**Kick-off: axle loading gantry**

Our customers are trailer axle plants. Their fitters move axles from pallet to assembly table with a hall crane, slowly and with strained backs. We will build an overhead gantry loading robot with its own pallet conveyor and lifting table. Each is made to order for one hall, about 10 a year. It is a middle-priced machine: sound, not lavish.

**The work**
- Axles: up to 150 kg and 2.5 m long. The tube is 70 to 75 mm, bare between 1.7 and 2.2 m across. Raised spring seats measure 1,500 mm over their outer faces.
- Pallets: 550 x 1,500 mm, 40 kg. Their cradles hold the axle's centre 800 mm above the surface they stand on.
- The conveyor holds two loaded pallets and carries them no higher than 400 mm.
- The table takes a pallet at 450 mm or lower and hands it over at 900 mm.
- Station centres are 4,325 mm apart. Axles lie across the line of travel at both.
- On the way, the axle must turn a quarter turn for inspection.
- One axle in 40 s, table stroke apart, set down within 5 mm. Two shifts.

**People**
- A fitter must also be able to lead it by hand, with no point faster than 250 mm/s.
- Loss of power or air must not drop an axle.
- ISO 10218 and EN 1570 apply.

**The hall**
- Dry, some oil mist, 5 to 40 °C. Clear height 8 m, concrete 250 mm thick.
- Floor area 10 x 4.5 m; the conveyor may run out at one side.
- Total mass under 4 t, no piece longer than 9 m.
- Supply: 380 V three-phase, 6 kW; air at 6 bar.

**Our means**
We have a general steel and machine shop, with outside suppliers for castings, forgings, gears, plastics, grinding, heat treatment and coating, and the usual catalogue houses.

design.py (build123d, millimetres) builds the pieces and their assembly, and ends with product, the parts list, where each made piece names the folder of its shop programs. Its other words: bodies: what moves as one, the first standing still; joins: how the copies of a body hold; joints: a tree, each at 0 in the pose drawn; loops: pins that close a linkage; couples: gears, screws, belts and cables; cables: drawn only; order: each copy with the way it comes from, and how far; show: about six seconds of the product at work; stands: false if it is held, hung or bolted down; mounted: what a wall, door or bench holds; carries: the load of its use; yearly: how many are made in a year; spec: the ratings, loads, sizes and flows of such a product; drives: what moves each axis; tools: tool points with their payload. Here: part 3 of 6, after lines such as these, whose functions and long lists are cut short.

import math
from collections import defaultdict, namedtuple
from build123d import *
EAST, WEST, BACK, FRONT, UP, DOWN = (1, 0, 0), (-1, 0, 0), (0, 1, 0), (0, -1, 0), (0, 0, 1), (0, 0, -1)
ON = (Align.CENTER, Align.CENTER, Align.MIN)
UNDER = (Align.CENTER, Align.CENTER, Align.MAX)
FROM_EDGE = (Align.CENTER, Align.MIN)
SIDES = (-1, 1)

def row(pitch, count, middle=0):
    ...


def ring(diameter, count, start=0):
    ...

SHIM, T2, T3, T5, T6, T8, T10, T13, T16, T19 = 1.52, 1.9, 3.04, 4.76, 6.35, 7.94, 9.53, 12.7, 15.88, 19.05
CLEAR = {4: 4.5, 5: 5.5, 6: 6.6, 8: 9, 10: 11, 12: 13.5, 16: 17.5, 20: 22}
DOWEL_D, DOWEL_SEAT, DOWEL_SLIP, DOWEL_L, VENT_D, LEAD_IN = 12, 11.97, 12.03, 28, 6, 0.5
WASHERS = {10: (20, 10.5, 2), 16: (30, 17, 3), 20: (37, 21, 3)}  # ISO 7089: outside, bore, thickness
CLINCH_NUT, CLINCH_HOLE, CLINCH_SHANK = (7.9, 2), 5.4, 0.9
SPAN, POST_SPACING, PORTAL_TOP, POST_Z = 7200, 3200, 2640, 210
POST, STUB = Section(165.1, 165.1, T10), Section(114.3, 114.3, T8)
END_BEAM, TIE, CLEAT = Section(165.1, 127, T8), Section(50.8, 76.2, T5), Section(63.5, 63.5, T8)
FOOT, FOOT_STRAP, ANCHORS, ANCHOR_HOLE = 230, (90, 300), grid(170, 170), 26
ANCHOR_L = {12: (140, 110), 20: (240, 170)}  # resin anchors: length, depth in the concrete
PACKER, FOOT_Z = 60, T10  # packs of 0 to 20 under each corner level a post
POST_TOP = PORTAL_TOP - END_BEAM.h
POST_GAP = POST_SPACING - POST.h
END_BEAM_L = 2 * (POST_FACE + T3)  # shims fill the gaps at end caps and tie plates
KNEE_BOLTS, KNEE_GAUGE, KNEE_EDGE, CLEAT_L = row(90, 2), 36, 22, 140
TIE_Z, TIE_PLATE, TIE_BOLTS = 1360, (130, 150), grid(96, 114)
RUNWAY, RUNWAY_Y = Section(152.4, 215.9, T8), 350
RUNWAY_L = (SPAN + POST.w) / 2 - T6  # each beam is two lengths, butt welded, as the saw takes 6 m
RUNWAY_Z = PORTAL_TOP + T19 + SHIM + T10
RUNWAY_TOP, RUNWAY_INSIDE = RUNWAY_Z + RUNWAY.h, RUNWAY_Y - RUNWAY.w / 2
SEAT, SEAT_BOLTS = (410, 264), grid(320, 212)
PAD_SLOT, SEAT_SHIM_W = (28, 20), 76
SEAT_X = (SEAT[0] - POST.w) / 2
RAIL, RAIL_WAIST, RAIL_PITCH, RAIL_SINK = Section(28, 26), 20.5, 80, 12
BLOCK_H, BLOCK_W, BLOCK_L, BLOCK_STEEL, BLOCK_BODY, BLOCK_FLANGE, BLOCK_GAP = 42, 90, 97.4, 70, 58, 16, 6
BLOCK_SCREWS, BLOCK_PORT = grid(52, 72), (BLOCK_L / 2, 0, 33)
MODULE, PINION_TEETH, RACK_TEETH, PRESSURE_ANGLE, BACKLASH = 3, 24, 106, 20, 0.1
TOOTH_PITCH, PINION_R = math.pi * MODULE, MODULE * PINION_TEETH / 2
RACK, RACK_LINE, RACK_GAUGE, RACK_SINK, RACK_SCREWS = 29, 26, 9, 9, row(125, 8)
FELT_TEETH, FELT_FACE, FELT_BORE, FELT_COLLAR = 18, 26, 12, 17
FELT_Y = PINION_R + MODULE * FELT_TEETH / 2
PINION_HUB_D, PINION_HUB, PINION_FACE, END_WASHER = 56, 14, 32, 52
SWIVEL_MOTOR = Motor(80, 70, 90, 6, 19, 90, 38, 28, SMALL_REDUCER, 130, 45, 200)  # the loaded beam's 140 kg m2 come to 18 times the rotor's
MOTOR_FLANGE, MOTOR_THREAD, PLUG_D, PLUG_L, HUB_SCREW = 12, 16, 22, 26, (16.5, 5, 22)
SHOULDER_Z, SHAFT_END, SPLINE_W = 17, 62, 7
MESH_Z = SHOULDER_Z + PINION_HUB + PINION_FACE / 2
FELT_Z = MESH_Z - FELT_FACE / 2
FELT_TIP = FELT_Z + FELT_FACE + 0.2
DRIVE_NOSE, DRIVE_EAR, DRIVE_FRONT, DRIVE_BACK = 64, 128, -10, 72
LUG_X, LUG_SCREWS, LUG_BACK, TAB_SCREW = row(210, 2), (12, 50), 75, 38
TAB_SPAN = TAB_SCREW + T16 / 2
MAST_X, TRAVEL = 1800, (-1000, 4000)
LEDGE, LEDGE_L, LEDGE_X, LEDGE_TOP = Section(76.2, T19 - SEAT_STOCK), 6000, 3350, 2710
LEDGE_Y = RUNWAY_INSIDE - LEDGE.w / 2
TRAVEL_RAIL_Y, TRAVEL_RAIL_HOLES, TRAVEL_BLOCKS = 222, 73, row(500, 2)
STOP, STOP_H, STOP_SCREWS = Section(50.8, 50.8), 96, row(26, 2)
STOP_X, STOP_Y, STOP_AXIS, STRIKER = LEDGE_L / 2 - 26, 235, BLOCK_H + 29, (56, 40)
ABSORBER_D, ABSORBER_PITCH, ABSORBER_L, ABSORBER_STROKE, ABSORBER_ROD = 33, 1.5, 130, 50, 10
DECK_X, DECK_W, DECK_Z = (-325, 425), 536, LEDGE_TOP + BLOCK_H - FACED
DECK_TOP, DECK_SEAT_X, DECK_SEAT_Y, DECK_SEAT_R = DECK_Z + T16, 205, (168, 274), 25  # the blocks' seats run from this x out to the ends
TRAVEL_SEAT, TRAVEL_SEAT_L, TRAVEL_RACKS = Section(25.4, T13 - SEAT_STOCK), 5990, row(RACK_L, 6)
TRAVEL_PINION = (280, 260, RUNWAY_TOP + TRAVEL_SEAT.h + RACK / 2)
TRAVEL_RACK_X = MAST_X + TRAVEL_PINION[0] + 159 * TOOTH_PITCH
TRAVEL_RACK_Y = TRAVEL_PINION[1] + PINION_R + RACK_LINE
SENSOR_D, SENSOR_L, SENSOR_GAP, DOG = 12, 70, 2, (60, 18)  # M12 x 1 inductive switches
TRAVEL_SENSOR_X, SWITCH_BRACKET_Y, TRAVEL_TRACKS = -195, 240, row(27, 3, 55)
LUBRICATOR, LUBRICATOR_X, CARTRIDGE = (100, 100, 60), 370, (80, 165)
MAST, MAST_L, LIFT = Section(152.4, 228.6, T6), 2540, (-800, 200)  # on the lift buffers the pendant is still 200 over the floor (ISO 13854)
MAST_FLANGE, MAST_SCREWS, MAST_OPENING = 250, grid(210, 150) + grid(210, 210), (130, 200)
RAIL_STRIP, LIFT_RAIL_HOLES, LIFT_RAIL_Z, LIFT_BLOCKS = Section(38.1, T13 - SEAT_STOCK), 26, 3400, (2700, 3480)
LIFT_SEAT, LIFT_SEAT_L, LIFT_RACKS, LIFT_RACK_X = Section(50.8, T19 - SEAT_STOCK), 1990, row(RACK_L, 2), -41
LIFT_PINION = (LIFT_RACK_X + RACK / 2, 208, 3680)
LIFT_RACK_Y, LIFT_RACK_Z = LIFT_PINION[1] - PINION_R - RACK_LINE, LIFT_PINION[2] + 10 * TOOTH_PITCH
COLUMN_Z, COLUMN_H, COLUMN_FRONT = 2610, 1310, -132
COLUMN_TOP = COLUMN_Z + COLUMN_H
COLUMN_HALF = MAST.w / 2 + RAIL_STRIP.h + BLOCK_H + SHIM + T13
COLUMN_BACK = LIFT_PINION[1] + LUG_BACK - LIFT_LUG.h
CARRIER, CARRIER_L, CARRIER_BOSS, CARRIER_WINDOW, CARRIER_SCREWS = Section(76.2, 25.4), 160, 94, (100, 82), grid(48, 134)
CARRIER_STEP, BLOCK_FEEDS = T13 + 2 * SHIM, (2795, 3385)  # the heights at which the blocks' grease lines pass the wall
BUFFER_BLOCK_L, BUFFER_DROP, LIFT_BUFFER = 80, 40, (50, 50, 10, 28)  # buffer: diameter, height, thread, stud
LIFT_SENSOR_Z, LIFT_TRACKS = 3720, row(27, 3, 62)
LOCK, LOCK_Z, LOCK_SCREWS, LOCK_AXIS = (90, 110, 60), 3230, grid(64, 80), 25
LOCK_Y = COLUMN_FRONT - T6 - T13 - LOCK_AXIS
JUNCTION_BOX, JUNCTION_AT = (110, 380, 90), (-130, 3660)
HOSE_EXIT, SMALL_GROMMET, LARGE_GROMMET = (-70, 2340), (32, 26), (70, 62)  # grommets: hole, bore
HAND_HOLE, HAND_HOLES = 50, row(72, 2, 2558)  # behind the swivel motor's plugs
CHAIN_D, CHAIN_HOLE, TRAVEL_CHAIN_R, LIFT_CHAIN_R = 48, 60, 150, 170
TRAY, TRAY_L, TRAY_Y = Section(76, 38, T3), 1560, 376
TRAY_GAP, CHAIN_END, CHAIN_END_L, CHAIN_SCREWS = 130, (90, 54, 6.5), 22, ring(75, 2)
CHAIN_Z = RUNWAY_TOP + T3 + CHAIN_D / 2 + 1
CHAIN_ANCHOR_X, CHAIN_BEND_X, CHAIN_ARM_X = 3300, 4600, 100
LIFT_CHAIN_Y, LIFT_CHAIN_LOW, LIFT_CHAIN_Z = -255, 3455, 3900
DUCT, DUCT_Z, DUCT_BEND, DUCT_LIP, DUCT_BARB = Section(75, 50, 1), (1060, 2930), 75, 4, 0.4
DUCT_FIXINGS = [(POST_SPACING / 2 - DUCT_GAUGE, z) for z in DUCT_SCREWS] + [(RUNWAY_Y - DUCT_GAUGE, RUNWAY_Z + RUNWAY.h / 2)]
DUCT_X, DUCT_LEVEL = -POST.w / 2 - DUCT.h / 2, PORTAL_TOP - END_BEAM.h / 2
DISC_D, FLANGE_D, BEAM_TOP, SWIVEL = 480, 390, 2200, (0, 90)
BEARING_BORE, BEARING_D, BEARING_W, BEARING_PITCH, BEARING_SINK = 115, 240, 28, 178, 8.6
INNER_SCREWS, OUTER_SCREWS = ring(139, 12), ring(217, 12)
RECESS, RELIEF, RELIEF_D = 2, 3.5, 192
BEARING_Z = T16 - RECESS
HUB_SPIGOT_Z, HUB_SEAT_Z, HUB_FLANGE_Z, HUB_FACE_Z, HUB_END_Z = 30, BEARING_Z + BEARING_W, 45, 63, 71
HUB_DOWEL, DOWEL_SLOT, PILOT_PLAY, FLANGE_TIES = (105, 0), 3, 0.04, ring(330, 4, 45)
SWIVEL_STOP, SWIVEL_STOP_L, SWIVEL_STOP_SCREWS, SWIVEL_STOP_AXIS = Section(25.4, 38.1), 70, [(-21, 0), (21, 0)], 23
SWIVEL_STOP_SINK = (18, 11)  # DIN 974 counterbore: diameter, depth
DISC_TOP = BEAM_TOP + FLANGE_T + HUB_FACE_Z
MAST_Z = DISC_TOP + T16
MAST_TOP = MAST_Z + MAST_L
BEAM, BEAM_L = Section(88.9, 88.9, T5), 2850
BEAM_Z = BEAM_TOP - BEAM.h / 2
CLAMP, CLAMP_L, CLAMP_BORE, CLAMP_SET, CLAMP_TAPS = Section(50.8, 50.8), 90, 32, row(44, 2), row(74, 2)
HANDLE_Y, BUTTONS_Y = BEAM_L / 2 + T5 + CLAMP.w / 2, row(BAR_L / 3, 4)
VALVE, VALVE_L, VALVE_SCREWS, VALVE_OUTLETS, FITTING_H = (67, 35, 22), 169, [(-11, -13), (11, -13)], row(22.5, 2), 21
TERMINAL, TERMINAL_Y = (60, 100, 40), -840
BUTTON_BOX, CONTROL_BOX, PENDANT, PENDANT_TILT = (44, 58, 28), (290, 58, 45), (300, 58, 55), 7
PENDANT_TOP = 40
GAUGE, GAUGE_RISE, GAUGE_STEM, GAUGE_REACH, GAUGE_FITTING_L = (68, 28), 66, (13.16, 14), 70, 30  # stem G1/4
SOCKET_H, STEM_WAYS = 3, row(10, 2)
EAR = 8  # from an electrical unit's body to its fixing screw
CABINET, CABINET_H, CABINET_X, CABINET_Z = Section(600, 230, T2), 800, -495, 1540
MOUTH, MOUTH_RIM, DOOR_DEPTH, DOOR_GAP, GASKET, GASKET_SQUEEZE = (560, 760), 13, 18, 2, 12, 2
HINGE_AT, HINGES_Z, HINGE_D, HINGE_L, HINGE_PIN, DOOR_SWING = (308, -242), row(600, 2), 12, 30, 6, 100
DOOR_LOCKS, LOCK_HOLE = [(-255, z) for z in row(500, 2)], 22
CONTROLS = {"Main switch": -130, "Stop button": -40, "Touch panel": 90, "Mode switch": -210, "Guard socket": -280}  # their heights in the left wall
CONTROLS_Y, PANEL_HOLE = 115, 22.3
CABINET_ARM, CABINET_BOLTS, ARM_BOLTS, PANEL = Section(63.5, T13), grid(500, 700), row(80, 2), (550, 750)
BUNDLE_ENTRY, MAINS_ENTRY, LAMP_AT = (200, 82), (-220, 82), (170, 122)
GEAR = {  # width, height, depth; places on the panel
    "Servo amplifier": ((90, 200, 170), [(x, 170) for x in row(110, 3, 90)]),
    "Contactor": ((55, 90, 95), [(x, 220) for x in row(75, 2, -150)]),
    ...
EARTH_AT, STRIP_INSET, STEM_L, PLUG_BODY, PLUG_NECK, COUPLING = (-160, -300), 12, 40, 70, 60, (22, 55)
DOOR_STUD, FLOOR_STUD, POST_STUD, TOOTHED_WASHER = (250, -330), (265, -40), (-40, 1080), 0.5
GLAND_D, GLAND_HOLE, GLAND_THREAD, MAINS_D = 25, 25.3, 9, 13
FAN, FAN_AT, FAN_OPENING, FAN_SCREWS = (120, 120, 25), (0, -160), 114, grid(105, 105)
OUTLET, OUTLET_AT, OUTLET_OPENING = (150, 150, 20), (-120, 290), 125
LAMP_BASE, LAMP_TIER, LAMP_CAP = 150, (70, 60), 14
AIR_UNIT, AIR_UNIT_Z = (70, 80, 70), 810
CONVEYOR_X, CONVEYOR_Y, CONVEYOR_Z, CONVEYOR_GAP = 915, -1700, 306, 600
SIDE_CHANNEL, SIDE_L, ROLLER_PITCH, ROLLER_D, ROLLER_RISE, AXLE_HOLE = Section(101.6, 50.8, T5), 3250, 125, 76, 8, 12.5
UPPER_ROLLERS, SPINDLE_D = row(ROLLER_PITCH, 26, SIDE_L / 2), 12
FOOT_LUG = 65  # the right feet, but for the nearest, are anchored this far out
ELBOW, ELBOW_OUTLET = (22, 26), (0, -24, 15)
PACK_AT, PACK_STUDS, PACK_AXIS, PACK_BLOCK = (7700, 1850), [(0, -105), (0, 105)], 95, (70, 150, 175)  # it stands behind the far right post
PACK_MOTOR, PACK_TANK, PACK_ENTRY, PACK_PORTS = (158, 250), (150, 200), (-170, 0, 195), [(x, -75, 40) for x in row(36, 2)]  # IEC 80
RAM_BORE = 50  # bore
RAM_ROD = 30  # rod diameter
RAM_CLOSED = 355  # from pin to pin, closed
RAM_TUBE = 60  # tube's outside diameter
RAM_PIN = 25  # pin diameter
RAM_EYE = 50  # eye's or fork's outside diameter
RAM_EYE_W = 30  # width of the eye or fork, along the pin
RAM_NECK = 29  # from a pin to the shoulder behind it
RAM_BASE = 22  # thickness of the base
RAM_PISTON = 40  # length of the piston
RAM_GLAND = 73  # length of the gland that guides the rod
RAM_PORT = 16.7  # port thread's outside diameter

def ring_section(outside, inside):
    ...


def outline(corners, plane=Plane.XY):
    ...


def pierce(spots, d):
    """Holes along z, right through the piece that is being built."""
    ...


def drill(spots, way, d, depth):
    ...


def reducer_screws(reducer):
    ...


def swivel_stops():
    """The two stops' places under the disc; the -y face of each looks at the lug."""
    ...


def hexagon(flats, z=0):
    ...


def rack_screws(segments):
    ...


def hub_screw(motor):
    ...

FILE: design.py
def make_solenoid_valve():
    """It lies on its side, spool along x, outlets toward +y."""
    with BuildPart() as part:
        Box(*VALVE, align=ON)
        with Locations((0, 0, 1)):
            Box(VALVE_L, 29, VALVE[2] - 2, align=ON)  # pilots and coils
        with Locations(
            *[Plane((x, side * VALVE[1] / 2, VALVE[2] / 2), z_dir=(0, side, 0)).location for side, ports in ((1, VALVE_OUTLETS), (-1, row(19.5, 3))) for x in ports]
        ):
            Cylinder(7, FITTING_H, align=ON)
        pierce(VALVE_SCREWS, 4.3)
        sockets("Solenoid valve", part.part)
    return part.part


def make_air_service_unit():
    with BuildPart() as part:
        add(eared_box(AIR_UNIT), rotation=(0, 0, 90))
        with Locations(Plane((0, 0, 45), z_dir=BACK)):
            Cylinder(18, 95, align=ON)  # regulator knob
            Cylinder(22, 180, align=UNDER)  # filter bowl
        Cylinder(22, AIR_UNIT[2] + 18, align=ON)  # gauge and pressure switch
        sockets("Air service unit", part.part)
    return part.part


def make_pressure_gauge():
    """Shows the operator the clamps' air pressure."""
    with BuildPart() as part:
        with Locations(Plane((0, 0, GAUGE_RISE), z_dir=FRONT)):
            Cylinder(GAUGE[0] / 2, GAUGE[1])
        fillet(part.edges().filter_by(GeomType.CIRCLE), 2)
        drill([(0, -GAUGE[1] / 2, GAUGE_RISE)], BACK, GAUGE[0] - 8, 2)  # window
        extrude(hexagon(19), GAUGE_RISE - GAUGE[0] / 2 + 3)
        Cylinder(GAUGE_STEM[0] / 2, GAUGE_STEM[1], align=UNDER)
    return part.part


def make_gauge_fitting():
    with BuildPart() as part:
        extrude(hexagon(19), 16)
        Cylinder(6, GAUGE_FITTING_L, align=ON)
        drill([(0, 0, 0)], UP, GAUGE_STEM[0], 13)
        drill([(0, 0, GAUGE_FITTING_L)], DOWN, 4.4, SOCKET_H)
        Hole(1.5)
    return part.part


def ram_eye(x, way):
    with BuildPart() as end:
        with Locations(Location((x, 0, 0), (90, 0, 0))):
            Cylinder(RAM_EYE / 2, RAM_EYE_W)
        with Locations((x + way * RAM_NECK / 2, 0, 0)):
            Box(RAM_NECK, RAM_EYE_W, RAM_EYE * 0.8)
        with Locations(Location((x, 0, 0), (90, 0, 0))):
            Cylinder(RAM_PIN / 2 + 0.1, RAM_EYE_W, mode=Mode.SUBTRACT)
    return end.part


def make_ram_barrel():
    front = RAM_CLOSED - RAM_NECK - 12
    with BuildPart() as barrel:
        with Locations(Location(((RAM_NECK + front) / 2, 0, 0), (0, 90, 0))):
            Cylinder(RAM_TUBE / 2, front - RAM_NECK)
        chamfer(barrel.edges().filter_by(GeomType.CIRCLE), 2)
        with BuildSketch(Plane.YZ.offset(front - 10)):
            Circle(RAM_TUBE / 2)
            Circle(RAM_TUBE / 2 - 1, mode=Mode.SUBTRACT)
        extrude(amount=1.5, mode=Mode.SUBTRACT)  # the joint of the screwed gland
        for x in (RAM_NECK + RAM_BASE + 4, front - RAM_GLAND):  # oil ports
            with Locations((x, 0, RAM_TUBE / 4 + 5)):
                Cylinder(RAM_PORT / 2 + 4, RAM_TUBE / 2 + 10)
            with Locations((x, 0, RAM_TUBE / 2 + 4)):
                Cylinder(RAM_PORT / 2, 12, mode=Mode.SUBTRACT)
        with Locations(Location(((RAM_NECK + RAM_BASE + front - RAM_GLAND) / 2, 0, 0), (0, 90, 0))):
            Cylinder(RAM_BORE / 2, front - RAM_GLAND - RAM_NECK - RAM_BASE, mode=Mode.SUBTRACT)
        with Locations(Location((front - RAM_GLAND / 2, 0, 0), (0, 90, 0))):
            Cylinder(RAM_ROD / 2 + 0.05, RAM_GLAND + 2, mode=Mode.SUBTRACT)
        add(ram_eye(0, 1))
    return barrel.part


def make_ram_rod():
    tail = RAM_NECK + RAM_BASE
    with BuildPart() as rod:
        with Locations(Location((tail + RAM_PISTON / 2, 0, 0), (0, 90, 0))):
            Cylinder(RAM_BORE / 2 - 0.05, RAM_PISTON)
        with Locations(Location(((tail + RAM_CLOSED - RAM_NECK + 2) / 2, 0, 0), (0, 90, 0))):
            Cylinder(RAM_ROD / 2, RAM_CLOSED - RAM_NECK + 2 - tail)
        add(ram_eye(RAM_CLOSED, -1))
    return rod.part


def make_ram_elbow():
    with BuildPart() as part:
        extrude(hexagon(ELBOW[0]), ELBOW[1])
        Cylinder(RAM_PORT / 2, 10, align=UNDER)
        with Locations(Plane(ELBOW_OUTLET, z_dir=BACK)):
            Cylinder(9, -ELBOW_OUTLET[1], align=ON)
        drill([(0, 0, ELBOW_OUTLET[2] + 5)], DOWN, 9, ELBOW[1] + 10)
        drill([ELBOW_OUTLET], BACK, 6, -ELBOW_OUTLET[1])
    return part.part


def make_power_pack():
    with BuildPart() as part:
        with Locations(Plane((0, 0, PACK_AXIS), z_dir=EAST)):
            Cylinder(PACK_MOTOR[0] / 2, PACK_BLOCK[0] / 2 + PACK_MOTOR[1], align=UNDER)
            Cylinder(PACK_TANK[0] / 2, PACK_BLOCK[0] / 2 + PACK_TANK[1], align=ON)
        fillet([part.edges().sort_by(Axis.X)[end] for end in (0, -1)], 15)
        Box(*PACK_BLOCK, align=ON)  # valve block between motor and tank
        Box(200, 250, T6, align=ON)
        pierce(PACK_STUDS, CLEAR[12])
        with Locations(PACK_ENTRY):
            Box(90, 90, 60, align=(Align.MIN, Align.CENTER, Align.CENTER))  # the motor's terminal box
        sockets("Power pack", part.part)
    return part.part


# ---------------------------------------------------------------- bought: electrics


def sockets(piece, case):
    """A collared socket wherever a cable or hose ends on a copy of this unit."""
    ends, room = set(), case.bounding_box()
    for home in (place.inverse() for place in PLACES[piece]):
        for cable in CABLES:
            for (_, spot, way), outward in ((cable["through"][0], 1), (cable["through"][-1], -1)):
                spot = tuple(round(v, 1) for v in point(home, spot))
                if all(low - 1 < v < high + 1 for low, v, high in zip(room.min, spot, room.max)):
                    ends.add((spot, tuple(round(outward * v) for v in heading(home, way)), cable["d"]))
    for spot, way, d in sorted(ends):
        with Locations(Plane(spot, z_dir=way)):
            Cylinder(d / 2 + 0.9, 2 * SOCKET_H)
    for spot, way, d in sorted(ends):
        drill([spot], way, d + 0.4, SOCKET_H)


def eared_box(size, ears_x=0):
    """A case on z = 0 with a fixing ear for an M4 screw at each end of y."""
    w, h, d = size
    with BuildPart() as part:
        Box(w, h, d, align=ON)
        chamfer(part.edges().group_by(Axis.Z)[-1], 2)
        with Locations((ears_x, 0, 0)):
            Box(20, h + 4 * EAR - 2, 3, align=ON)
        pierce([(ears_x, y) for y in row(h + 2 * EAR, 2)], CLEAR[4])
    return part.part


def hinge_knuckle(z, y):
    """One knuckle of a door hinge on the right edge, standing on this z, with its leaf reaching to this y."""
    with BuildSketch(Plane.XY.offset(z)) as knuckle:
        with Locations(HINGE_AT):
            Circle(HINGE_D / 2)
        with Locations((CABINET.w / 2, (y + HINGE_AT[1]) / 2)):
            Rectangle(HINGE_AT[0] - CABINET.w / 2, abs(y - HINGE_AT[1]), align=(Align.MIN, Align.CENTER))
    extrude(knuckle.sketch, HINGE_L)


def make_cabinet_case():
    """A stock wall enclosure with its back on y = 0, ordered with these cut-outs."""
    with BuildPart() as part:
        back, floor = (Align.CENTER, Align.MAX, Align.CENTER), -CABINET_H / 2
        Box(CABINET.w, CABINET.h, CABINET_H, align=back)
        fillet(part.edges().filter_by(Axis.Y), 2 * T2)
        Box(MOUTH[0] + 2 * T2, CABINET.h + MOUTH_RIM, MOUTH[1] + 2 * T2, align=back)  # the rim that the gasket seals on
        with Locations((0, -T2, 0)):
            Box(CABINET.w - 2 * T2, CABINET.h - 2 * T2, CABINET_H - 2 * T2, align=back, mode=Mode.SUBTRACT)
            Box(MOUTH[0], CABINET.h + MOUTH_RIM, MOUTH[1], align=back, mode=Mode.SUBTRACT)
        for z in HINGES_Z:
            hinge_knuckle(z - HINGE_L, 20 - CABINET.h)
        pierce([HINGE_AT], HINGE_PIN - 0.04)  # the pins are driven in
        drill([(x, 0, z) for x, z in CABINET_BOLTS], FRONT, CLEAR[8], T2)
        drill([(-CABINET.w / 2, -CONTROLS_Y, z) for z in CONTROLS.values()], EAST, PANEL_HOLE, T2)
        drill([(LAMP_AT[0], -LAMP_AT[1], -floor)], DOWN, PANEL_HOLE, T2)
        drill([(BUNDLE_ENTRY[0], -BUNDLE_ENTRY[1], floor)], UP, LARGE_GROMMET[0], T2)
        drill([(MAINS_ENTRY[0], -MAINS_ENTRY[1], floor)], UP, GLAND_HOLE, T2)
        drill([(*FAN_AT, floor)], UP, FAN_OPENING, T2)
        drill([(FAN_AT[0] + x, FAN_AT[1] + y, floor) for x, y in FAN_SCREWS], UP, CLINCH_HOLE, T2)
        drill([(*FLOOR_STUD, floor)], UP, CLEAR[4], T2)
        with Locations((CABINET.w / 2 - T2 / 2, *OUTLET_AT)):
            Box(T2, OUTLET_OPENING, OUTLET_OPENING, mode=Mode.SUBTRACT)
    return part.part


def make_cabinet_door():
    """A pan with two key locks, whose cams are drawn turned open, and an earth stud."""
    with BuildPart() as part:
        inside = Plane((0, T2 - CABINET.h - DOOR_GAP - DOOR_DEPTH, 0), x_dir=EAST, z_dir=FRONT)
        with BuildSketch(inside.offset(T2)):
            RectangleRounded(CABINET.w, CABINET_H, 2 * T2)
        extrude(amount=-DOOR_DEPTH)
        with BuildSketch(inside):
            RectangleRounded(CABINET.w - 2 * T2, CABINET_H - 2 * T2, T2)
        extrude(amount=-DOOR_DEPTH, mode=Mode.SUBTRACT)
        with Locations(inside):
            with Locations(*DOOR_LOCKS):
                Cylinder(14, T2 + 5, align=ON)
                Cylinder(LOCK_HOLE / 2, 26, align=UNDER)
            with Locations(*[(x, z, -26) for x, z in DOOR_LOCKS]):
                Box(18, 45, 4, align=(*FROM_EDGE, Align.MIN))
            with Locations(*[(x, z, T2 + 5) for x, z in DOOR_LOCKS]):
                Box(3, 12, 8, align=UNDER, mode=Mode.SUBTRACT)
            with Locations(DOOR_STUD):
                Cylinder(2, 8, align=UNDER)
        for z in HINGES_Z:
            hinge_knuckle(z, -CABINET.h - DOOR_GAP)
        pierce([HINGE_AT], HINGE_PIN + 0.1)
    return part.part


def make_door_gasket():
    with BuildPart() as part:
        with BuildSketch(Plane.XZ.offset(CABINET.h + DOOR_GAP + DOOR_DEPTH - T2)):
            RectangleRounded(MOUTH[0] + T2 + GASKET, MOUTH[1] + T2 + GASKET, 8)
            RectangleRounded(MOUTH[0] + T2 - GASKET, MOUTH[1] + T2 - GASKET, 2, mode=Mode.SUBTRACT)
        extrude(amount=MOUTH_RIM + T2 - DOOR_GAP - DOOR_DEPTH - GASKET_SQUEEZE)
    return part.part


def make_hinge_pin():
    with BuildPart() as part:
        Cylinder(HINGE_PIN / 2, 2 * HINGE_L, align=UNDER)
        chamfer(part.edges().sort_by(Axis.Z)[0], LEAD_IN)
        Cylinder(5, 2, align=ON)
    return part.part


def make_outlet_filter():
    """Louvres before a filter mat; its collar clips into the cabinet's wall."""
    with BuildPart() as part:
        Box(*OUTLET, align=ON)
        chamfer(part.edges().group_by(Axis.Z)[-1], 4)
        Box(OUTLET_OPENING, OUTLET_OPENING, T2, align=UNDER)
        with BuildSketch(Plane.XY.offset(-T2)):
            Rectangle(OUTLET_OPENING + 1, OUTLET_OPENING + 1)
        extrude(amount=-4, taper=12)
        Box(OUTLET_OPENING - 3, OUTLET_OPENING - 3, 2 * OUTLET[2] - 10, mode=Mode.SUBTRACT)
        with Locations(*[Location((0, y, OUTLET[2] - 2.5), (40, 0, 0)) for y in row(14, 8)]):
            Box(OUTLET_OPENING - 10, 5, 12, mode=Mode.SUBTRACT)
    return part.part


def make_cabinet_unit(name):
    """A unit with a terminal strip along the top and the bottom of its front, and cooling slots between them."""
    w, h, d = GEAR[name][0]
    with BuildPart() as part:
        add(eared_box((w, h, d - 8)))
        with Locations(*[(0, y, d) for y in row(h - 2 * STRIP_INSET, 2)]):
            Box(w - 8, 14, 8, align=UNDER)
        with Locations(*[(x, 0, d - 8) for x in row(8, int(w // 12))]):
            Box(3, h / 3, 3, align=UNDER, mode=Mode.SUBTRACT)
        sockets(name, part.part)
    return part.part


def make_proximity_switch():
    with BuildPart() as part:
        Cylinder(SENSOR_D / 2, SENSOR_L, align=UNDER)
    return part.part


def make_chain_end():
    """Holds the chain's last link in its collar."""
    with BuildPart() as part:
        with BuildSketch():
            SlotOverall(*CHAIN_END[:2])
        extrude(amount=CHAIN_END[2])
        Cylinder(CHAIN_END[1] / 2, CHAIN_END_L, align=ON)
        Hole(CHAIN_D / 2 + 0.2)
        pierce(CHAIN_SCREWS, CLEAR[5])
    return part.part


def make_junction_box():
    with BuildPart() as part:
        add(eared_box(JUNCTION_BOX, 15))
        with Locations((0, 0, JUNCTION_BOX[2] - 16)):
            Box(JUNCTION_BOX[0] + 4, JUNCTION_BOX[1] + 4, 12, align=ON)  # rim of the lid
        sockets("Junction box", part.part)
    return part.part


def make_gripper_terminal():
    with BuildPart() as part:
        add(eared_box(TERMINAL))
        sockets("Gripper terminal", part.part)
    return part.part


def make_grease_distributor():
    with BuildPart() as part:
        add(eared_box(BUTTON_BOX))
        sockets("Grease distributor", part.part)
    return part.part


def make_lubricator():
    with BuildPart() as part:
        Cylinder(CARTRIDGE[0] / 2, CARTRIDGE[1], align=ON)
        fillet(part.edges().sort_by(Axis.Z)[-1], 8)
        add(eared_box(LUBRICATOR))
        sockets("Lubricator", part.part)
    return part.part


def make_button_box():
    with BuildPart() as part:
        add(eared_box(BUTTON_BOX))
        Cylinder(14, BUTTON_BOX[2] + 7, align=ON)
        sockets("Button box", part.part)
    return part.part


def make_control_box():
    with BuildPart() as part:
        add(eared_box(CONTROL_BOX))
        with Locations(*[(x, 0, CONTROL_BOX[2]) for x in row(52, 5)]):
            Cylinder(12, 10, align=ON)
        with Locations((104, 0, CONTROL_BOX[2] + 10)):
            Cylinder(20, 12, align=ON)  # stop button
        with Locations((CONTROL_BOX[0] / 2, 0, 0)):
            Box(8, CONTROL_BOX[1] + 16, CONTROL_BOX[2] + 8, align=(Align.MAX, Align.CENTER, Align.MIN))  # gland plate
        sockets("Control box", part.part)
    return part.part


def make_pendant():
    with BuildPart() as part:
        add(eared_box((60, *PENDANT[1:])))
        with Locations((PENDANT[0] / 2 - PENDANT_TOP, 0, 0)):
            Box(*PENDANT, align=ON)
        with Locations(*[(x, 0, PENDANT[2]) for x in row(42, 6, 115)]):
            Cylinder(12, 5, align=ON)
        sockets("Pendant", part.part)
    return part.part


def panel_stem():
    """The M22 stem and terminal block behind a panel device."""
    Cylinder(11, STEM_L, align=UNDER)
    drill([(0, y, -STEM_L) for y in STEM_WAYS], UP, 7.5, SOCKET_H)


def make_stop_button():
    with BuildPart() as part:
        Cylinder(14.75, 20, align=ON)
        with Locations((0, 0, 20)):
            Cylinder(20, 19, align=ON)
        fillet(part.edges().sort_by(Axis.Z)[-1], 8)
        panel_stem()
    return part.part


def make_main_switch():
    with BuildPart() as part:
        Box(64, 64, 10, align=ON)
        Cylinder(22, 20, align=ON)
        Box(12, 56, 36, align=ON)
        panel_stem()
    return part.part


def make_mode_switch():
    with BuildPart() as part:
        Cylinder(14.75, 22, align=ON)
        Box(2.5, 22, 46, align=ON)  # key
        panel_stem()
    return part.part


def make_guard_socket():
    with BuildPart() as part:
        extrude(hexagon(27), 5)
        Cylinder(11, 20, align=ON)  # with its cap
        panel_stem()
    return part.part


def make_touch_panel():
    with BuildPart() as part:
        Box(165, 130, 18, align=ON)
        with Locations((0, 0, 18)):
            Box(120, 90, 1, align=UNDER, mode=Mode.SUBTRACT)
        panel_stem()
    return part.part


def make_lamp_base():
    with BuildPart() as part:
        Cylinder(24, 12, align=ON)
        Cylinder(12, LAMP_BASE, align=ON)
        with Locations((0, 0, LAMP_BASE)):
            Cylinder(LAMP_TIER[0] / 2, 70, align=UNDER)
        panel_stem()
    return part.part


def make_lamp_tier():
    with BuildPart() as part:
        Cylinder(LAMP_TIER[0] / 2, LAMP_TIER[1], align=ON)
        chamfer(part.edges().filter_by(GeomType.CIRCLE), 2)
    return part.part


def make_lamp_cap():
    with BuildPart() as part:
        Cylinder(LAMP_TIER[0] / 2, LAMP_CAP, align=ON)
        fillet(part.edges().sort_by(Axis.Z)[-1], 5)
    return part.part


def make_earth_terminal():
    with BuildPart() as part:
        extrude(ring_section(9, 4.3), 1)
        with Locations((4, 0, 0)):
            Box(14, 5, 1, align=(Align.MIN, Align.CENTER, Align.MIN))
        with Locations((9, 0, 0)):
            Box(9, 5, 5, align=(Align.MIN, Align.CENTER, Align.MIN))
    return part.part


def make_toothed_washer():
    with BuildPart() as part:
        extrude(ring_section(8, 4.3), TOOTHED_WASHER)
    return part.part


def make_panel_nut():
    with BuildPart() as part:
        extrude(hexagon(27), 6)
        Hole(11)
    return part.part


def make_mains_gland():
    with BuildPart() as part:
        Cylinder(GLAND_D / 2, GLAND_THREAD, align=UNDER)
        Cylinder(14, 30, align=ON)
        fillet(part.edges().sort_by(Axis.Z)[-1], 5)
        extrude(hexagon(30), 6)
        extrude(hexagon(30, 12), 10)
        Hole(MAINS_D / 2)
    return part.part


def make_gland_nut():
    with BuildPart() as part:
        extrude(hexagon(32), 6)
        Hole(GLAND_D / 2)
    return part.part


def make_mains_plug():
    with BuildPart() as part:
        with Locations(Plane.YZ):
            Cylinder(PLUG_BODY / 2, 90, align=UNDER)
            Cone(PLUG_BODY / 2, 16, PLUG_NECK, align=ON)
        drill([(PLUG_NECK, 0, 0)], WEST, MAINS_D, 2)
    return part.part


def make_air_coupling():
    with BuildPart() as part:
        Cylinder(COUPLING[0] / 2, 35, align=ON)
        Cylinder(8, COUPLING[1], align=ON)
        Hole(3.5)
    return part.part


def make_cabinet_fan():
    with BuildPart() as part:
        Box(*FAN, align=ON)
        fillet(part.edges().filter_by(Axis.Z), 5)
        Hole(FAN_OPENING / 2)
        Cylinder(21, FAN[2], align=ON)
        with Locations(*[(x, 0, 0) for x in row(10, 11)]):
            Box(2, FAN[1], 2, align=ON)  # finger guard
        pierce(FAN_SCREWS, CLEAR[4])
    return part.part


def grommet(size, wall):
    hole, bore = size
    with BuildPart() as part:
        extrude(Pos(0, 0, -2) * ring_section(hole + 6, bore), wall + 4)
        extrude(ring_section(hole + 8, hole), wall, mode=Mode.SUBTRACT)
    return part.part


def make_mast_grommet():
    return grommet(SMALL_GROMMET, MAST.wall)


def make_head_grommet():
    return grommet(LARGE_GROMMET, T16)


def make_cabinet_grommet():
    """A split cable entry that seals and grips each line in a hole of its own."""
    with BuildPart() as part:
        add(grommet(LARGE_GROMMET, T2))
        Cylinder(LARGE_GROMMET[1] / 2 + 1, 12)
        for spot, d in ENTRY_LINES:
            pierce([spot], d)
    return part.part


def along_duct(section):
    """Runs a section, its x toward the steel, up the far left post, along the end beam and up to the runway."""
    # The straight lengths and the two bends are drawn as one
    far = POST_SPACING / 2
    corners = [(0, far, DUCT_Z[0]), (0, far, DUCT_LEVEL), (0, RUNWAY_Y, DUCT_LEVEL), (0, RUNWAY_Y, DUCT_Z[1])]
    with BuildPart() as part:
        with BuildLine() as path:
            FilletPolyline(*corners, radius=DUCT_BEND)
        sweep(Pos(corners[0]) * section, path.line)
    return part.part


def make_trunking():
    with BuildSketch() as section:
        Rectangle(DUCT.h, DUCT.w)
        Rectangle(DUCT.h - 2 * DUCT.wall, DUCT.w - 2 * DUCT.wall, mode=Mode.SUBTRACT)
        Rectangle(DUCT.h, DUCT.w - 2 * DUCT_LIP, align=(Align.MAX, Align.CENTER), mode=Mode.SUBTRACT)
    with BuildPart() as part:
        add(along_duct(section.sketch))
        drill([(DUCT.h / 2, y, z) for y, z in DUCT_FIXINGS], WEST, CLEAR[6], DUCT.wall)
    return part.part


def make_trunking_lid():
    """Its two barbed legs clip in behind the trunking's lips."""
    face, t, lip = -DUCT.h / 2, DUCT.wall, DUCT.w / 2 - DUCT_LIP
    half = [(face - t, DUCT.w / 2), (face, DUCT.w / 2), (face, lip), (face + t, lip), (face + t + DUCT_BARB, lip + DUCT_BARB)]
    half += [(face + 6, lip - DUCT_BARB), (face + 6, lip - t), (face, lip - t)]
    return along_duct(outline(half + [(x, -y) for x, y in half[::-1]]))


def make_duct_grommet():
    """An edge strip round the three walls of the trunking's mouth."""
    with BuildPart() as part:
        Box(DUCT.h, DUCT.w, 3, align=UNDER)
        Box(DUCT.h - 2 * DUCT.wall, DUCT.w - 2 * DUCT.wall, 12, align=ON)
        with Locations((-3, 0, 0)):
            Box(DUCT.h, DUCT.w - 2 * DUCT_LIP, 24, mode=Mode.SUBTRACT)
    return part.part


def make_hand_hole_plug():
    with BuildPart() as part:
        Cylinder(HAND_HOLE / 2 + 3, 2, align=UNDER)
        extrude(ring_section(HAND_HOLE, HAND_HOLE - 6), MAST.wall)
        extrude(Pos(0, 0, MAST.wall) * ring_section(HAND_HOLE + 2, HAND_HOLE - 6), 0.8)
    return part.part

# ---------------------------------------------------------------- bought: conveyor


def make_conveyor_roller():
    with BuildPart() as part:
        extrude(ring_section(ROLLER_D, SPINDLE_D + 0.1), CONVEYOR_GAP / 2 - 6, both=True)
    return part.part


def make_roller_spindle():
    with BuildPart() as part:
        Cylinder(SPINDLE_D / 2, CONVEYOR_GAP + 22)
        with Locations(*[(0, 0, z) for z in row(CONVEYOR_GAP - 6.1, 2)]):
            Cylinder(10, 5.5)  # the bearings' inner rings
    return part.part


def make_levelling_foot():
    with BuildPart() as part:
        Cone(30, 14, 16, align=ON)
        extrude(hexagon(19, 16), 10)
        Cylinder(6, 85, align=ON)
    return part.part


def make_anchored_foot():
    with BuildPart() as part:
        add(make_levelling_foot())
        with BuildSketch():
            SlotCenterPoint((FOOT_LUG / 2, 0), (FOOT_LUG, 0), 40)
        extrude(amount=T6)
        pierce([(FOOT_LUG, 0)], CLEAR[12])
    return part.part


# ---------------------------------------------------------------- where each copy goes, and in which order

PLACES, BODIES, JOINS, JOINTS, LOOPS, COUPLES, DRIVES, MOUNTED = defaultdict(list), defaultdict(list, frame=[]), [], [], [], [], [], []


def at(origin=(0, 0, 0), z=UP, x=None):
    """A place: the piece's origin, and where its z and x point."""
    return Plane(origin, x_dir=x or (BACK if abs(z[0]) > 0.9 else EAST), z_dir=z).location


def point(place, spot=(0, 0, 0)):
    return tuple((place * Pos(*spot)).position)


def heading(place, way=UP):
    return tuple(round(b - a, 6) for a, b in zip(point(place), point(place, way)))


def over(place, spots, z=0):
    return [place * Pos(x, y, z) for x, y in spots]


def under(place, spots, z=0):
    return [place * at((x, y, z), DOWN) for x, y in spots]


class Stage:
    """A run of assembly steps on one body; places and ways are given in the stage's own frame."""

    def __init__(self, name, body="frame", frame=Location()):
        self.name, self.body, self.frame, self.steps = name, body, frame, []

    def copy(self, piece, place, body=None):
        PLACES[piece].append(self.frame * place)
        name = f"{piece}-{len(PLACES[piece])}"
        BODIES[body or self.body].append(name)
        return name

    def step(self, names, way, travel):
        if isinstance(way, list):
            self.steps.append({"put": names, "path": [heading(self.frame, move) for move in way]})
        else:
            self.steps.append({"put": names, "from": heading(self.frame, way), "travel": travel})

    def put(self, piece, places, way=UP, travel=40, body=None, **joins):
        names = [self.copy(piece, place, body) for place in (places if isinstance(places, list) else [places])]
        self.step(names, way, travel)
        JOINS.extend([name, other, kind] for kind, others in joins.items() for name in names for other in others)
        return names

    def unit(self, parts, place, way, travel):
        names = [self.copy(piece, place, body) for piece, body in parts]
        self.step(names, way, travel)
        return names

    def screws(self, piece, places, body=None):
        return self.put(piece, places, heading(places[0]), int(piece.rpartition("x")[2]) + 3, body)

    def add(self, group, way=UP, travel=100):
        self.steps.append({"group": group.name, "steps": group.steps})
        self.step(["@" + group.name], way, travel)


def joint(name, kind, on, moves, place, limits=None):
    JOINTS.append(
        {"name": name, "type": kind, "on": on, "moves": moves, "at": point(place), "axis": heading(place), **({"range": limits} if limits else {})}
    )


site = Stage("site")
PORTALS = [at(), at((SPAN, 0, 0), x=WEST)]
AXIS = at((MAST_X, 0, 0))
CHAIN_ANCHOR = at((CHAIN_ANCHOR_X - T10, TRAY_Y, CHAIN_Z), EAST)


def anchor(place, spots, d, top, way=UP):
    """Resin anchors through a plate on the floor."""
    length, depth = ANCHOR_L[d]
    MOUNTED.extend(site.put(f"Anchor stud M{d}", over(place, spots, length - depth)))
    if d in WASHERS:
        site.put(f"Washer M{d}", over(place, spots, top), UP, 50)
        top += WASHERS[d][2]
    site.put(f"Nut M{d}", over(place, spots, top), way, 50)


def erect_portal(number, portal):
    posts = [portal * at((0, side * POST_SPACING / 2, 0), x=(-side, 0, 0)) for side in SIDES]
    for k, frame in enumerate(posts):
        post = Stage(f"post {number}.{k + 1}", frame=frame)
        foot = post.put("Foot plate", at((0, 0, FOOT_Z)))
        stub = post.put("Foot stub", at((0, 0, FOOT_Z + T19)), weld=foot)
        base = post.put("Post base", at((0, 0, POST_Z - T13)), weld=stub)
        tube = post.put("Cabinet post" if (number, k) == (1, 1) else "Post", at((0, 0, POST_Z)), weld=base)
        post.put("Foot strap", at((0, POST.h / 2, FOOT_Z + T19), BACK, WEST), BACK, weld=foot + tube)
        post.put("Nut plate", [at((0, side * (POST.h / 2 - POST.wall), POST_TOP - KNEE_GAUGE), (0, -side, 0)) for side in SIDES], UP, 80, weld=tube)
        MOUNTED.extend(site.put("Foot packer", [frame * at((x, y, 0), x=(-y, 0, 0)) for x, y in ANCHORS]))
        site.add(post)
        anchor(frame, ANCHORS, 20, FOOT_Z + T19)  # tightened once the runway is level; the gap is then grouted, which is no piece
    tie = Stage(f"tie {number}")
    plates = [frame * at((0, POST.h / 2 + T3, TIE_Z), BACK, WEST) for frame in posts]
    tube = tie.put("Tie", portal * at((0, 0, TIE_Z), FRONT))
    for plate in plates:
        tie.put("Tie plate", plate, heading(plate, DOWN), weld=tube)
    site.add(tie, EAST, 200)
    for plate in plates:
        site.put("Tie shim", plate * Pos(0, 0, -T3), UP, TIE_PLATE[1])
        site.screws("Bolt M8x25", over(plate, TIE_BOLTS, T10))
    head = Stage(f"end beam {number}", frame=portal)
    beam = head.put("End beam", at((0, 0, PORTAL_TOP - END_BEAM.h / 2), FRONT))
    for side in SIDES:
        head.put("Nut plate", Pos(0, side * (POST_GAP / 2 - KNEE_GAUGE), POST_TOP + END_BEAM.wall), (0, side, 0), 240, weld=beam)
        head.put("End cap", at((0, side * END_BEAM_L / 2, PORTAL_TOP), (0, side, 0), (-side, 0, 0)), (0, side, 0), weld=beam)
        seat = head.put("Runway seat", at((SEAT_X, side * RUNWAY_Y, PORTAL_TOP)), weld=beam)
        head.put("Gusset", [at((END_BEAM.w / 2, y - T10 / 2, PORTAL_TOP), BACK) for y in row(140, 2, side * RUNWAY_Y)], DOWN, 150, weld=beam + seat)
    site.add(head)
    for frame in posts:
        cleat = frame * at((0, POST.h / 2, POST_TOP), WEST)
        site.put("Knee shim", frame * at((0, -POST.h / 2, POST_TOP - KNEE_GAUGE), FRONT, WEST), DOWN, 60)
        site.screws("Bolt M12x40", [frame * at((x, -POST.h / 2 - T3 - T10, POST_TOP - KNEE_GAUGE), FRONT) for x in KNEE_BOLTS])
        site.put("Knee cleat", cleat, heading(frame, BACK))
        site.screws("Cap screw M12x30", [cleat * at((KNEE_GAUGE, CLEAT.wall, z), BACK) for z in KNEE_BOLTS])
        site.screws("Cap screw M12x30", [cleat * at((CLEAT.wall, KNEE_GAUGE, z), EAST) for z in KNEE_BOLTS])


def screw_on_washers(stage, piece, d, places):
    stage.put(f"Washer M{d}", places, heading(places[0]), 10)
    stage.screws(piece, [place * Pos(0, 0, WASHERS[d][2]) for place in places])


def screw_rail(stage, piece, place, holes):
    """The first rail of a pair is set to a straightedge as its screws are tightened, and the second is clocked from it."""
    stage.put(piece, place, heading(place))
    stage.screws("Cap screw M8x25", over(place, [(x, 0) for x in row(RAIL_PITCH, holes)], RAIL.h - RAIL_SINK))


def screw_rack(stage, piece, place, segments):
    """Each length is clocked from the first rail, over a pin in its teeth, before its screws are tightened."""
    stage.put(piece, place, heading(place))
    stage.screws("Cap screw M8x30", over(place, rack_screws(segments), RACK - RACK_SINK))


def dog_spots(limits):
    """Where an axis stands when the middle of a dog passes: low overtravel, home, high overtravel."""
    beyond = DOG[0] / 2 + 8
    return limits[0] - beyond, 0, limits[1] + beyond


def travel_block(x, side):
    """Its grease port looks away from the mast."""
    return AXIS * at((x, side * TRAVEL_RAIL_Y, LEDGE_TOP), x=(x, 0, 0))


def lift_block(z, side):
    """Its grease port looks at the other block on its rail."""
    return at((side * (MAST.w / 2 + RAIL_STRIP.h), 0, z), (side, 0, 0), UP if z == LIFT_BLOCKS[0] else DOWN)


def lay_runway():
    for side in SIDES:
        runway, y, z = Stage("front runway" if side < 0 else "rear runway"), side * RUNWAY_Y, RUNWAY_Z + RUNWAY.h / 2
        seats = [portal * at((SEAT_X, turn * y, PORTAL_TOP)) for portal, turn in zip(PORTALS, (1, -1))]
        halves = []
        for end, seat in zip(SIDES, seats):
            halves += runway.put("Runway beam", at((SPAN / 2, y, z), (end, 0, 0)), (end, 0, 0), weld=halves)
            runway.put("Runway cap", at((SPAN / 2 + end * RUNWAY_L, y, z), (end, 0, 0)), (end, 0, 0), weld=halves[-1:])
            runway.put("Runway pad", seat * Pos(0, 0, T19 + SHIM), DOWN, weld=halves[-1:])
        runway.put("Rail ledge", at((LEDGE_X, side * LEDGE_Y, LEDGE_TOP - LEDGE.h / 2), (side, 0, 0), (0, side, 0)), (0, -side, 0), weld=halves)
        if side > 0:
            runway.put("Travel rack seat", at((TRAVEL_RACK_X, TRAVEL_RACK_Y - RACK_GAUGE, RUNWAY_TOP + TRAVEL_SEAT.h / 2), EAST), weld=halves)
            runway.put("Chain anchor", CHAIN_ANCHOR, weld=halves[:1])
            trays = [x for pair in row(2 * TRAY_L + TRAY_GAP, 2, CHAIN_ANCHOR_X + TRAY_GAP / 4) for x in row(TRAY_L + 2, 2, pair)]
            for x, beams in zip(trays, (halves[:1], halves[:1], halves, halves[1:])):
                runway.put("Chain tray", at((x, TRAY_Y, RUNWAY_TOP), EAST), weld=beams)
            for spot, track, beam in zip(dog_spots(TRAVEL), TRAVEL_TRACKS, (halves[0], *halves)):
                runway.put("Switch dog", at((MAST_X + TRAVEL_SENSOR_X + spot, RUNWAY_INSIDE, DECK_TOP + track), FRONT), FRONT, weld=[beam])
        site.put("Runway shim", [seat * at((0, edge * (SEAT[1] - SEAT_SHIM_W) / 2, T19), x=(-edge, 0, 0)) for seat in seats for edge in SIDES])
        site.add(runway)
        screw_on_washers(site, "Bolt M16x30", 16, [bolt for seat in seats for bolt in over(seat, SEAT_BOLTS, T19 + SHIM + T10)])
        screw_rail(site, "Travel rail", at((LEDGE_X, side * TRAVEL_RAIL_Y, LEDGE_TOP)), TRAVEL_RAIL_HOLES)
        for x in TRAVEL_BLOCKS[::-1]:
            site.put("Guide block", travel_block(x, side), WEST, MAST_X + x - LEDGE_X + STOP_X, "carriage")
        for end in SIDES:
            stop = at((LEDGE_X + end * STOP_X, side * STOP_Y, LEDGE_TOP), x=(-end, 0, 0))
            buffer = Stage(f"{runway.name} stop {(end + 3) // 2}", frame=stop)
            buffer.put("Stop block", at())
            buffer.unit([("Shock absorber", None), ("Absorber rod", None)], at((STOP.w / 2, 0, STOP_AXIS), EAST), EAST, ABSORBER_L + 5)
            buffer.put("Absorber nut", at((-STOP.w / 2, 0, STOP_AXIS), WEST), WEST, ABSORBER_L)
            site.add(buffer)
            site.screws("Cap screw M10x35", under(stop, [(x, 0) for x in STOP_SCREWS], -LEDGE.h))
    screw_rack(site, "Travel rack", at((TRAVEL_RACK_X, TRAVEL_RACK_Y, RUNWAY_TOP + TRAVEL_SEAT.h), x=WEST), TRAVEL_RACKS)


TRAVEL_DRIVE = at(TRAVEL_PINION, DOWN) * Pos(0, 0, -MESH_Z)
LIFT_DRIVE = at(LIFT_PINION, WEST, UP) * Pos(0, 0, -MESH_Z)
SWIVEL_DRIVE = at((0, 0, DISC_TOP), DOWN, WEST)
TRAVEL_LUGS = [TRAVEL_DRIVE * Pos(x, 0, T16) for x in LUG_X]
LIFT_LUGS = [LIFT_DRIVE * at((x, 0, 0), DOWN, WEST) for x in LUG_X]
LIFT_BUFFERS = [at((side * (COLUMN_HALF + STOP.w / 2), 0, z), way) for side in SIDES for z, way in ((COLUMN_TOP, UP), (COLUMN_Z - BUFFER_DROP, DOWN))]
LOCK_SEAT = at((0, COLUMN_FRONT - T6, LOCK_Z), FRONT)
TRAVEL_SWITCHES = [at((TRAVEL_SENSOR_X, RUNWAY_INSIDE - T5 - SENSOR_GAP, DECK_TOP + track), BACK) for track in TRAVEL_TRACKS]
LIFT_SWITCHES = [at((-MAST.w / 2 - T5 - SENSOR_GAP, track, LIFT_SENSOR_Z), EAST) for track in LIFT_TRACKS]
CHAIN_ARM, CHAIN_BRACKET = at((CHAIN_ARM_X, TRAY_Y, CHAIN_Z + 2 * TRAVEL_CHAIN_R), EAST), at((-LIFT_CHAIN_R, LIFT_CHAIN_Y, LIFT_CHAIN_Z - T10))
on_axis = Stage("site", "carriage", AXIS)
on_axis.steps = site.steps


def set_carriage():
    carriage = Stage("carriage", "carriage", AXIS)
    front = carriage.put("Column front", at((0, COLUMN_FRONT, COLUMN_Z), FRONT))
    sides = carriage.put("Column side", [at((x, 0, COLUMN_Z), EAST) for x in (-COLUMN_HALF, COLUMN_HALF - T13)], BACK, weld=front)
    back = carriage.put("Column back", at((0, COLUMN_BACK, COLUMN_Z), FRONT), BACK, weld=sides)
    deck = carriage.put("Deck", at((0, 0, DECK_Z)), DOWN, 200, weld=front + sides + back)
    for side, wall, buffers in zip(SIDES, sides, (LIFT_BUFFERS[:2], LIFT_BUFFERS[2:])):
        carriage.put(
            "Gusset", [at((side * COLUMN_HALF, y + side * T10 / 2, DECK_TOP), (0, -side, 0), (side, 0, 0)) for y in row(210, 2)], weld=deck + [wall]
        )
        carriage.put("Buffer block", buffers, (side, 0, 0), weld=[wall])
    carriage.put(
        "Striker", [at((x, y, DECK_TOP), (-end, 0, 0), (0, -end, 0)) for end, x in zip(SIDES, DECK_X) for y in row(2 * STOP_Y, 2)], weld=deck
    )
    carriage.put("Travel lug", TRAVEL_LUGS, weld=deck)
    carriage.put("Lift lug", LIFT_LUGS, BACK, weld=back)
    carriage.put("Lock pad", LOCK_SEAT, FRONT, weld=front)
    carriage.put("Switch bracket", at((TRAVEL_SENSOR_X, SWITCH_BRACKET_Y, DECK_TOP), FRONT), weld=deck)
    carriage.put("Chain arm", CHAIN_ARM, BACK, weld=back)
    carriage.put("Chain bracket", CHAIN_BRACKET, FRONT, weld=front)
    site.add(carriage, UP, 400)
    on_axis.screws(
        "Cap screw M10x30", [screw for x in TRAVEL_BLOCKS for side in SIDES for screw in over(Pos(x, side * TRAVEL_RAIL_Y), BLOCK_SCREWS, DECK_TOP)]
    )
    for place in LIFT_BUFFERS:
        on_axis.put("Buffer", place, heading(place))
    joint("travel", "slide", "frame", "carriage", at((MAST_X, 0, LEDGE_TOP), EAST), TRAVEL)


def hang_mast():
    mast = Stage("mast", "mast", AXIS)
    tube = mast.put("Mast", at((0, 0, MAST_Z)))
    mast.put("Mast flange", at((0, 0, DISC_TOP)), DOWN, weld=tube)
    head = mast.put("Mast head", at((0, 0, MAST_TOP)), weld=tube)
    mast.put("Lift rack seat", at((LIFT_RACK_X - LIFT_SEAT.h / 2, (MAST.h + LIFT_SEAT.w) / 2, LIFT_RACK_Z), x=BACK), BACK, weld=tube)
    for side in SIDES:
        mast.put("Rail strip", at((side * (MAST.w + RAIL_STRIP.h) / 2, 0, LIFT_RAIL_Z), x=(0, -side, 0)), (side, 0, 0), weld=tube)
    mast.put(
        "Switch dog", [at((-MAST.w / 2, track, LIFT_SENSOR_Z - spot), WEST, UP) for spot, track in zip(dog_spots(LIFT), LIFT_TRACKS)], WEST, weld=tube
    )
    for side in SIDES:
        screw_rail(mast, "Lift rail", lift_block(LIFT_RAIL_Z, side), LIFT_RAIL_HOLES)
    screw_rack(mast, "Lift rack", at((LIFT_RACK_X, LIFT_RACK_Y, LIFT_RACK_Z), EAST, DOWN), LIFT_RACKS)
    mast.put("Mast grommet", at((-MAST.w / 2, *HOSE_EXIT), EAST), WEST, snap=tube)
    mast.put("Head grommet", at((0, 0, MAST_TOP)), snap=head)
    site.add(mast, UP, 1750)
    for side in SIDES:
        for z in LIFT_BLOCKS:
            block, rise = lift_block(z, side), LIFT_RAIL_Z + RAIL_PITCH * LIFT_RAIL_HOLES / 2 + BLOCK_L - z
            carrier = block * Pos(0, 0, BLOCK_H)
            on_axis.put("Guide block", block, [(0, 0, rise), (side * 60, 0, 0)])
            on_axis.put("Block carrier", carrier, heading(carrier), 30)
            on_axis.screws("Cap screw M10x40", over(carrier, BLOCK_SCREWS, CARRIER.h))
            for _, y in CARRIER_SCREWS[:2]:
                shim = carrier * at((0, y, CARRIER_STEP - SHIM), x=(y, 0, 0))
                on_axis.put("Block shim", shim, heading(shim, BACK))
            screw_on_washers(on_axis, "Cap screw M10x25", 10, over(carrier, CARRIER_SCREWS, CARRIER.h))
    on_axis.put("Mast lock", LOCK_SEAT * Pos(0, 0, T13), FRONT)
    on_axis.screws("Cap screw M8x70", over(LOCK_SEAT, LOCK_SCREWS, T13 + LOCK[2]))
    on_axis.put("Lock rod", at((0, LOCK_Y, MAST_TOP)), DOWN, 2300, "mast")
    on_axis.screws("Cap screw M12x35", [at((0, LOCK_Y, MAST_TOP + T16))], "mast")
    joint("lift", "slide", "carriage", "mast", at((MAST_X, 0, DECK_TOP)), LIFT)


def build_gearmotor(stage, axis, motor, output, screw, seat):
    """Screws reducer and motor to the plate that the stage holds; gives the names of stator and rotor."""
    title, spinning, flange = axis.capitalize(), f"{axis} rotor", Pos(0, 0, -motor.gears - motor.adapter)
    _, sun, shaft = stage.unit(
        [(f"{title} reducer", None), (f"{title} reducer input", spinning), (f"{title} reducer output", output)], at(), DOWN, 80
    )
    stage.screws(screw, over(at(), reducer_screws(motor.reducer), seat))
    stator, rotor, *_ = stage.unit(
        [(f"{title} motor", None), (f"{title} rotor", spinning), (f"{title} brake", None), (f"{title} encoder", None)], flange, DOWN, 70
    )
    stage.screws(f"Cap screw M{motor.screw}x25", under(flange, ring(motor.circle, 4, 45), -MOTOR_FLANGE))
    stage.put("Cap screw M5x16", at(hub_screw(motor), BACK), BACK, motor.frame, spinning)
    JOINS.append([sun, rotor, "clamp"])
    joint(spinning, "hinge", stage.body, spinning, stage.frame * flange)
    COUPLES.append(
        {"follows": spinning, "drive": axis if output == "gripper" else output, "ratio": motor.ratio, "between": [sun, shaft], "unit": True}
    )
    return [stator, rotor]


def fit_rack_drive(axis, motor, frame, lugs, sense, pieces, rated, peak, speed):
    drive, output, (plate, screw, wheel) = Stage(f"{axis} drive", "carriage", AXIS * frame), f"{axis} pinion", pieces
    drive.put(plate, at())
    joint(output, "hinge", "carriage", output, drive.frame * Pos(0, 0, MESH_Z))
    COUPLES.append(
        {"follows": output, "drive": axis, "ratio": sense * math.degrees(1 / PINION_R), "between": [f"{wheel}-1", f"{axis.capitalize()} rack-1"]}
    )
    parts = build_gearmotor(drive, axis, motor, output, screw, T16)
    driver = drive.put(wheel, Pos(0, 0, SHOULDER_Z), UP, 60, output)
    drive.put("Pinion washer", Pos(0, 0, MESH_Z + PINION_FACE / 2), UP, 10, output)
    drive.screws("Cap screw M12x30", [Pos(0, 0, MESH_Z + PINION_FACE / 2 + T6)], output)
    felt, spot = f"{axis} felt", Pos(0, FELT_Y)
    drive.put("Felt axle", spot * Pos(0, 0, T16))
    COUPLES.append(
        {"follows": felt, "drive": output, "ratio": -PINION_TEETH / FELT_TEETH, "between": drive.put("Felt pinion", spot * Pos(0, 0, FELT_Z), body=felt) + driver}
    )
    joint(felt, "hinge", "carriage", felt, drive.frame * spot * Pos(0, 0, MESH_Z))
    drive.put("Felt washer", spot * Pos(0, 0, FELT_TIP))
    drive.screws("Cap screw M6x12", [spot * Pos(0, 0, FELT_TIP + 2)])
    on_axis.add(drive, *((UP, 100) if axis == "travel" else (BACK, 160)))
    for lug in lugs:
        tab = lug * at((0, LUG_BACK, -T16 / 2), BACK, UP)
        on_axis.put("Jack tab", tab, heading(tab), 20)
        on_axis.screws("Cap screw M8x25", [tab * Pos(TAB_SPAN, 0, T10)])
        on_axis.screws("Set screw M8x16", [tab * Pos(0, 0, DRIVE_BACK - LUG_BACK + 16)])
        screw_on_washers(on_axis, "Cap screw M10x30", 10, under(lug, [(0, y) for y in LUG_SCREWS], -T16))
    DRIVES.append({"joint": axis, "by": parts, "rated": rated, "peak": peak, "speed": speed, "brake": True})


def fit_swivel():
    swivel = Stage("swivel", "mast", AXIS * SWIVEL_DRIVE)
    swivel.put("Swivel disc", at())
    joint("swivel", "hinge", "mast", "gripper", swivel.frame * Pos(0, 0, BEARING_Z + BEARING_W / 2), SWIVEL)
    parts = build_gearmotor(swivel, "swivel", SWIVEL_MOTOR, "gripper", "Cap screw M8x25", T16 - RELIEF)
    swivel.unit([("Swivel outer ring", None), ("Swivel inner ring", "gripper")], Pos(0, 0, BEARING_Z), UP, 60)
    swivel.screws("Cap screw M8x30", over(at(), OUTER_SCREWS, HUB_SEAT_Z - BEARING_SINK))
    hub = Stage("swivel hub", "gripper", swivel.frame)  # its dowel is pressed in on the bench, so that the bearing takes none of the force
    hub.put("Dowel", Pos(*HUB_DOWEL, HUB_FLANGE_Z + 1), press=hub.put("Swivel hub", at()))
    swivel.add(hub, UP, 60)
    swivel.screws("Cap screw M8x35", over(at(), INNER_SCREWS, HUB_FACE_Z), "gripper")
    for stop in swivel_stops():
        swivel.put("Swivel stop", stop)
        swivel.screws("Cap screw M10x40", over(stop, SWIVEL_STOP_SCREWS, SWIVEL_STOP.h - SWIVEL_STOP_SINK[1]))
        swivel.put("Swivel buffer", stop * at((0, -SWIVEL_STOP.w / 2, SWIVEL_STOP_AXIS), FRONT), heading(stop, FRONT), 25)
    site.add(swivel, DOWN, 400)
    on_axis.screws("Bolt M12x30", over(at(), MAST_SCREWS, MAST_Z), "mast")
    on_axis.put("Hand hole plug", [at((0, MAST.h / 2, z), FRONT) for z in HAND_HOLES], BACK, 20, "mast", snap=["Mast-1"])
    # The motor could give 2.39 N m x 200 x 0.9; its amplifier's current is held to what the reducer is rated for
    DRIVES.append({"joint": "swivel", "by": parts, "rated": 230, "peak": 368, "speed": 45, "brake": True})


ARM_SOCKETS = [at((x, y, BEAM_Z), EAST, FRONT) for x, y in ((0, -HANDLE_Y), (0, HANDLE_Y), ((BEAM.w + CLAMP_L) / 2, 0))]
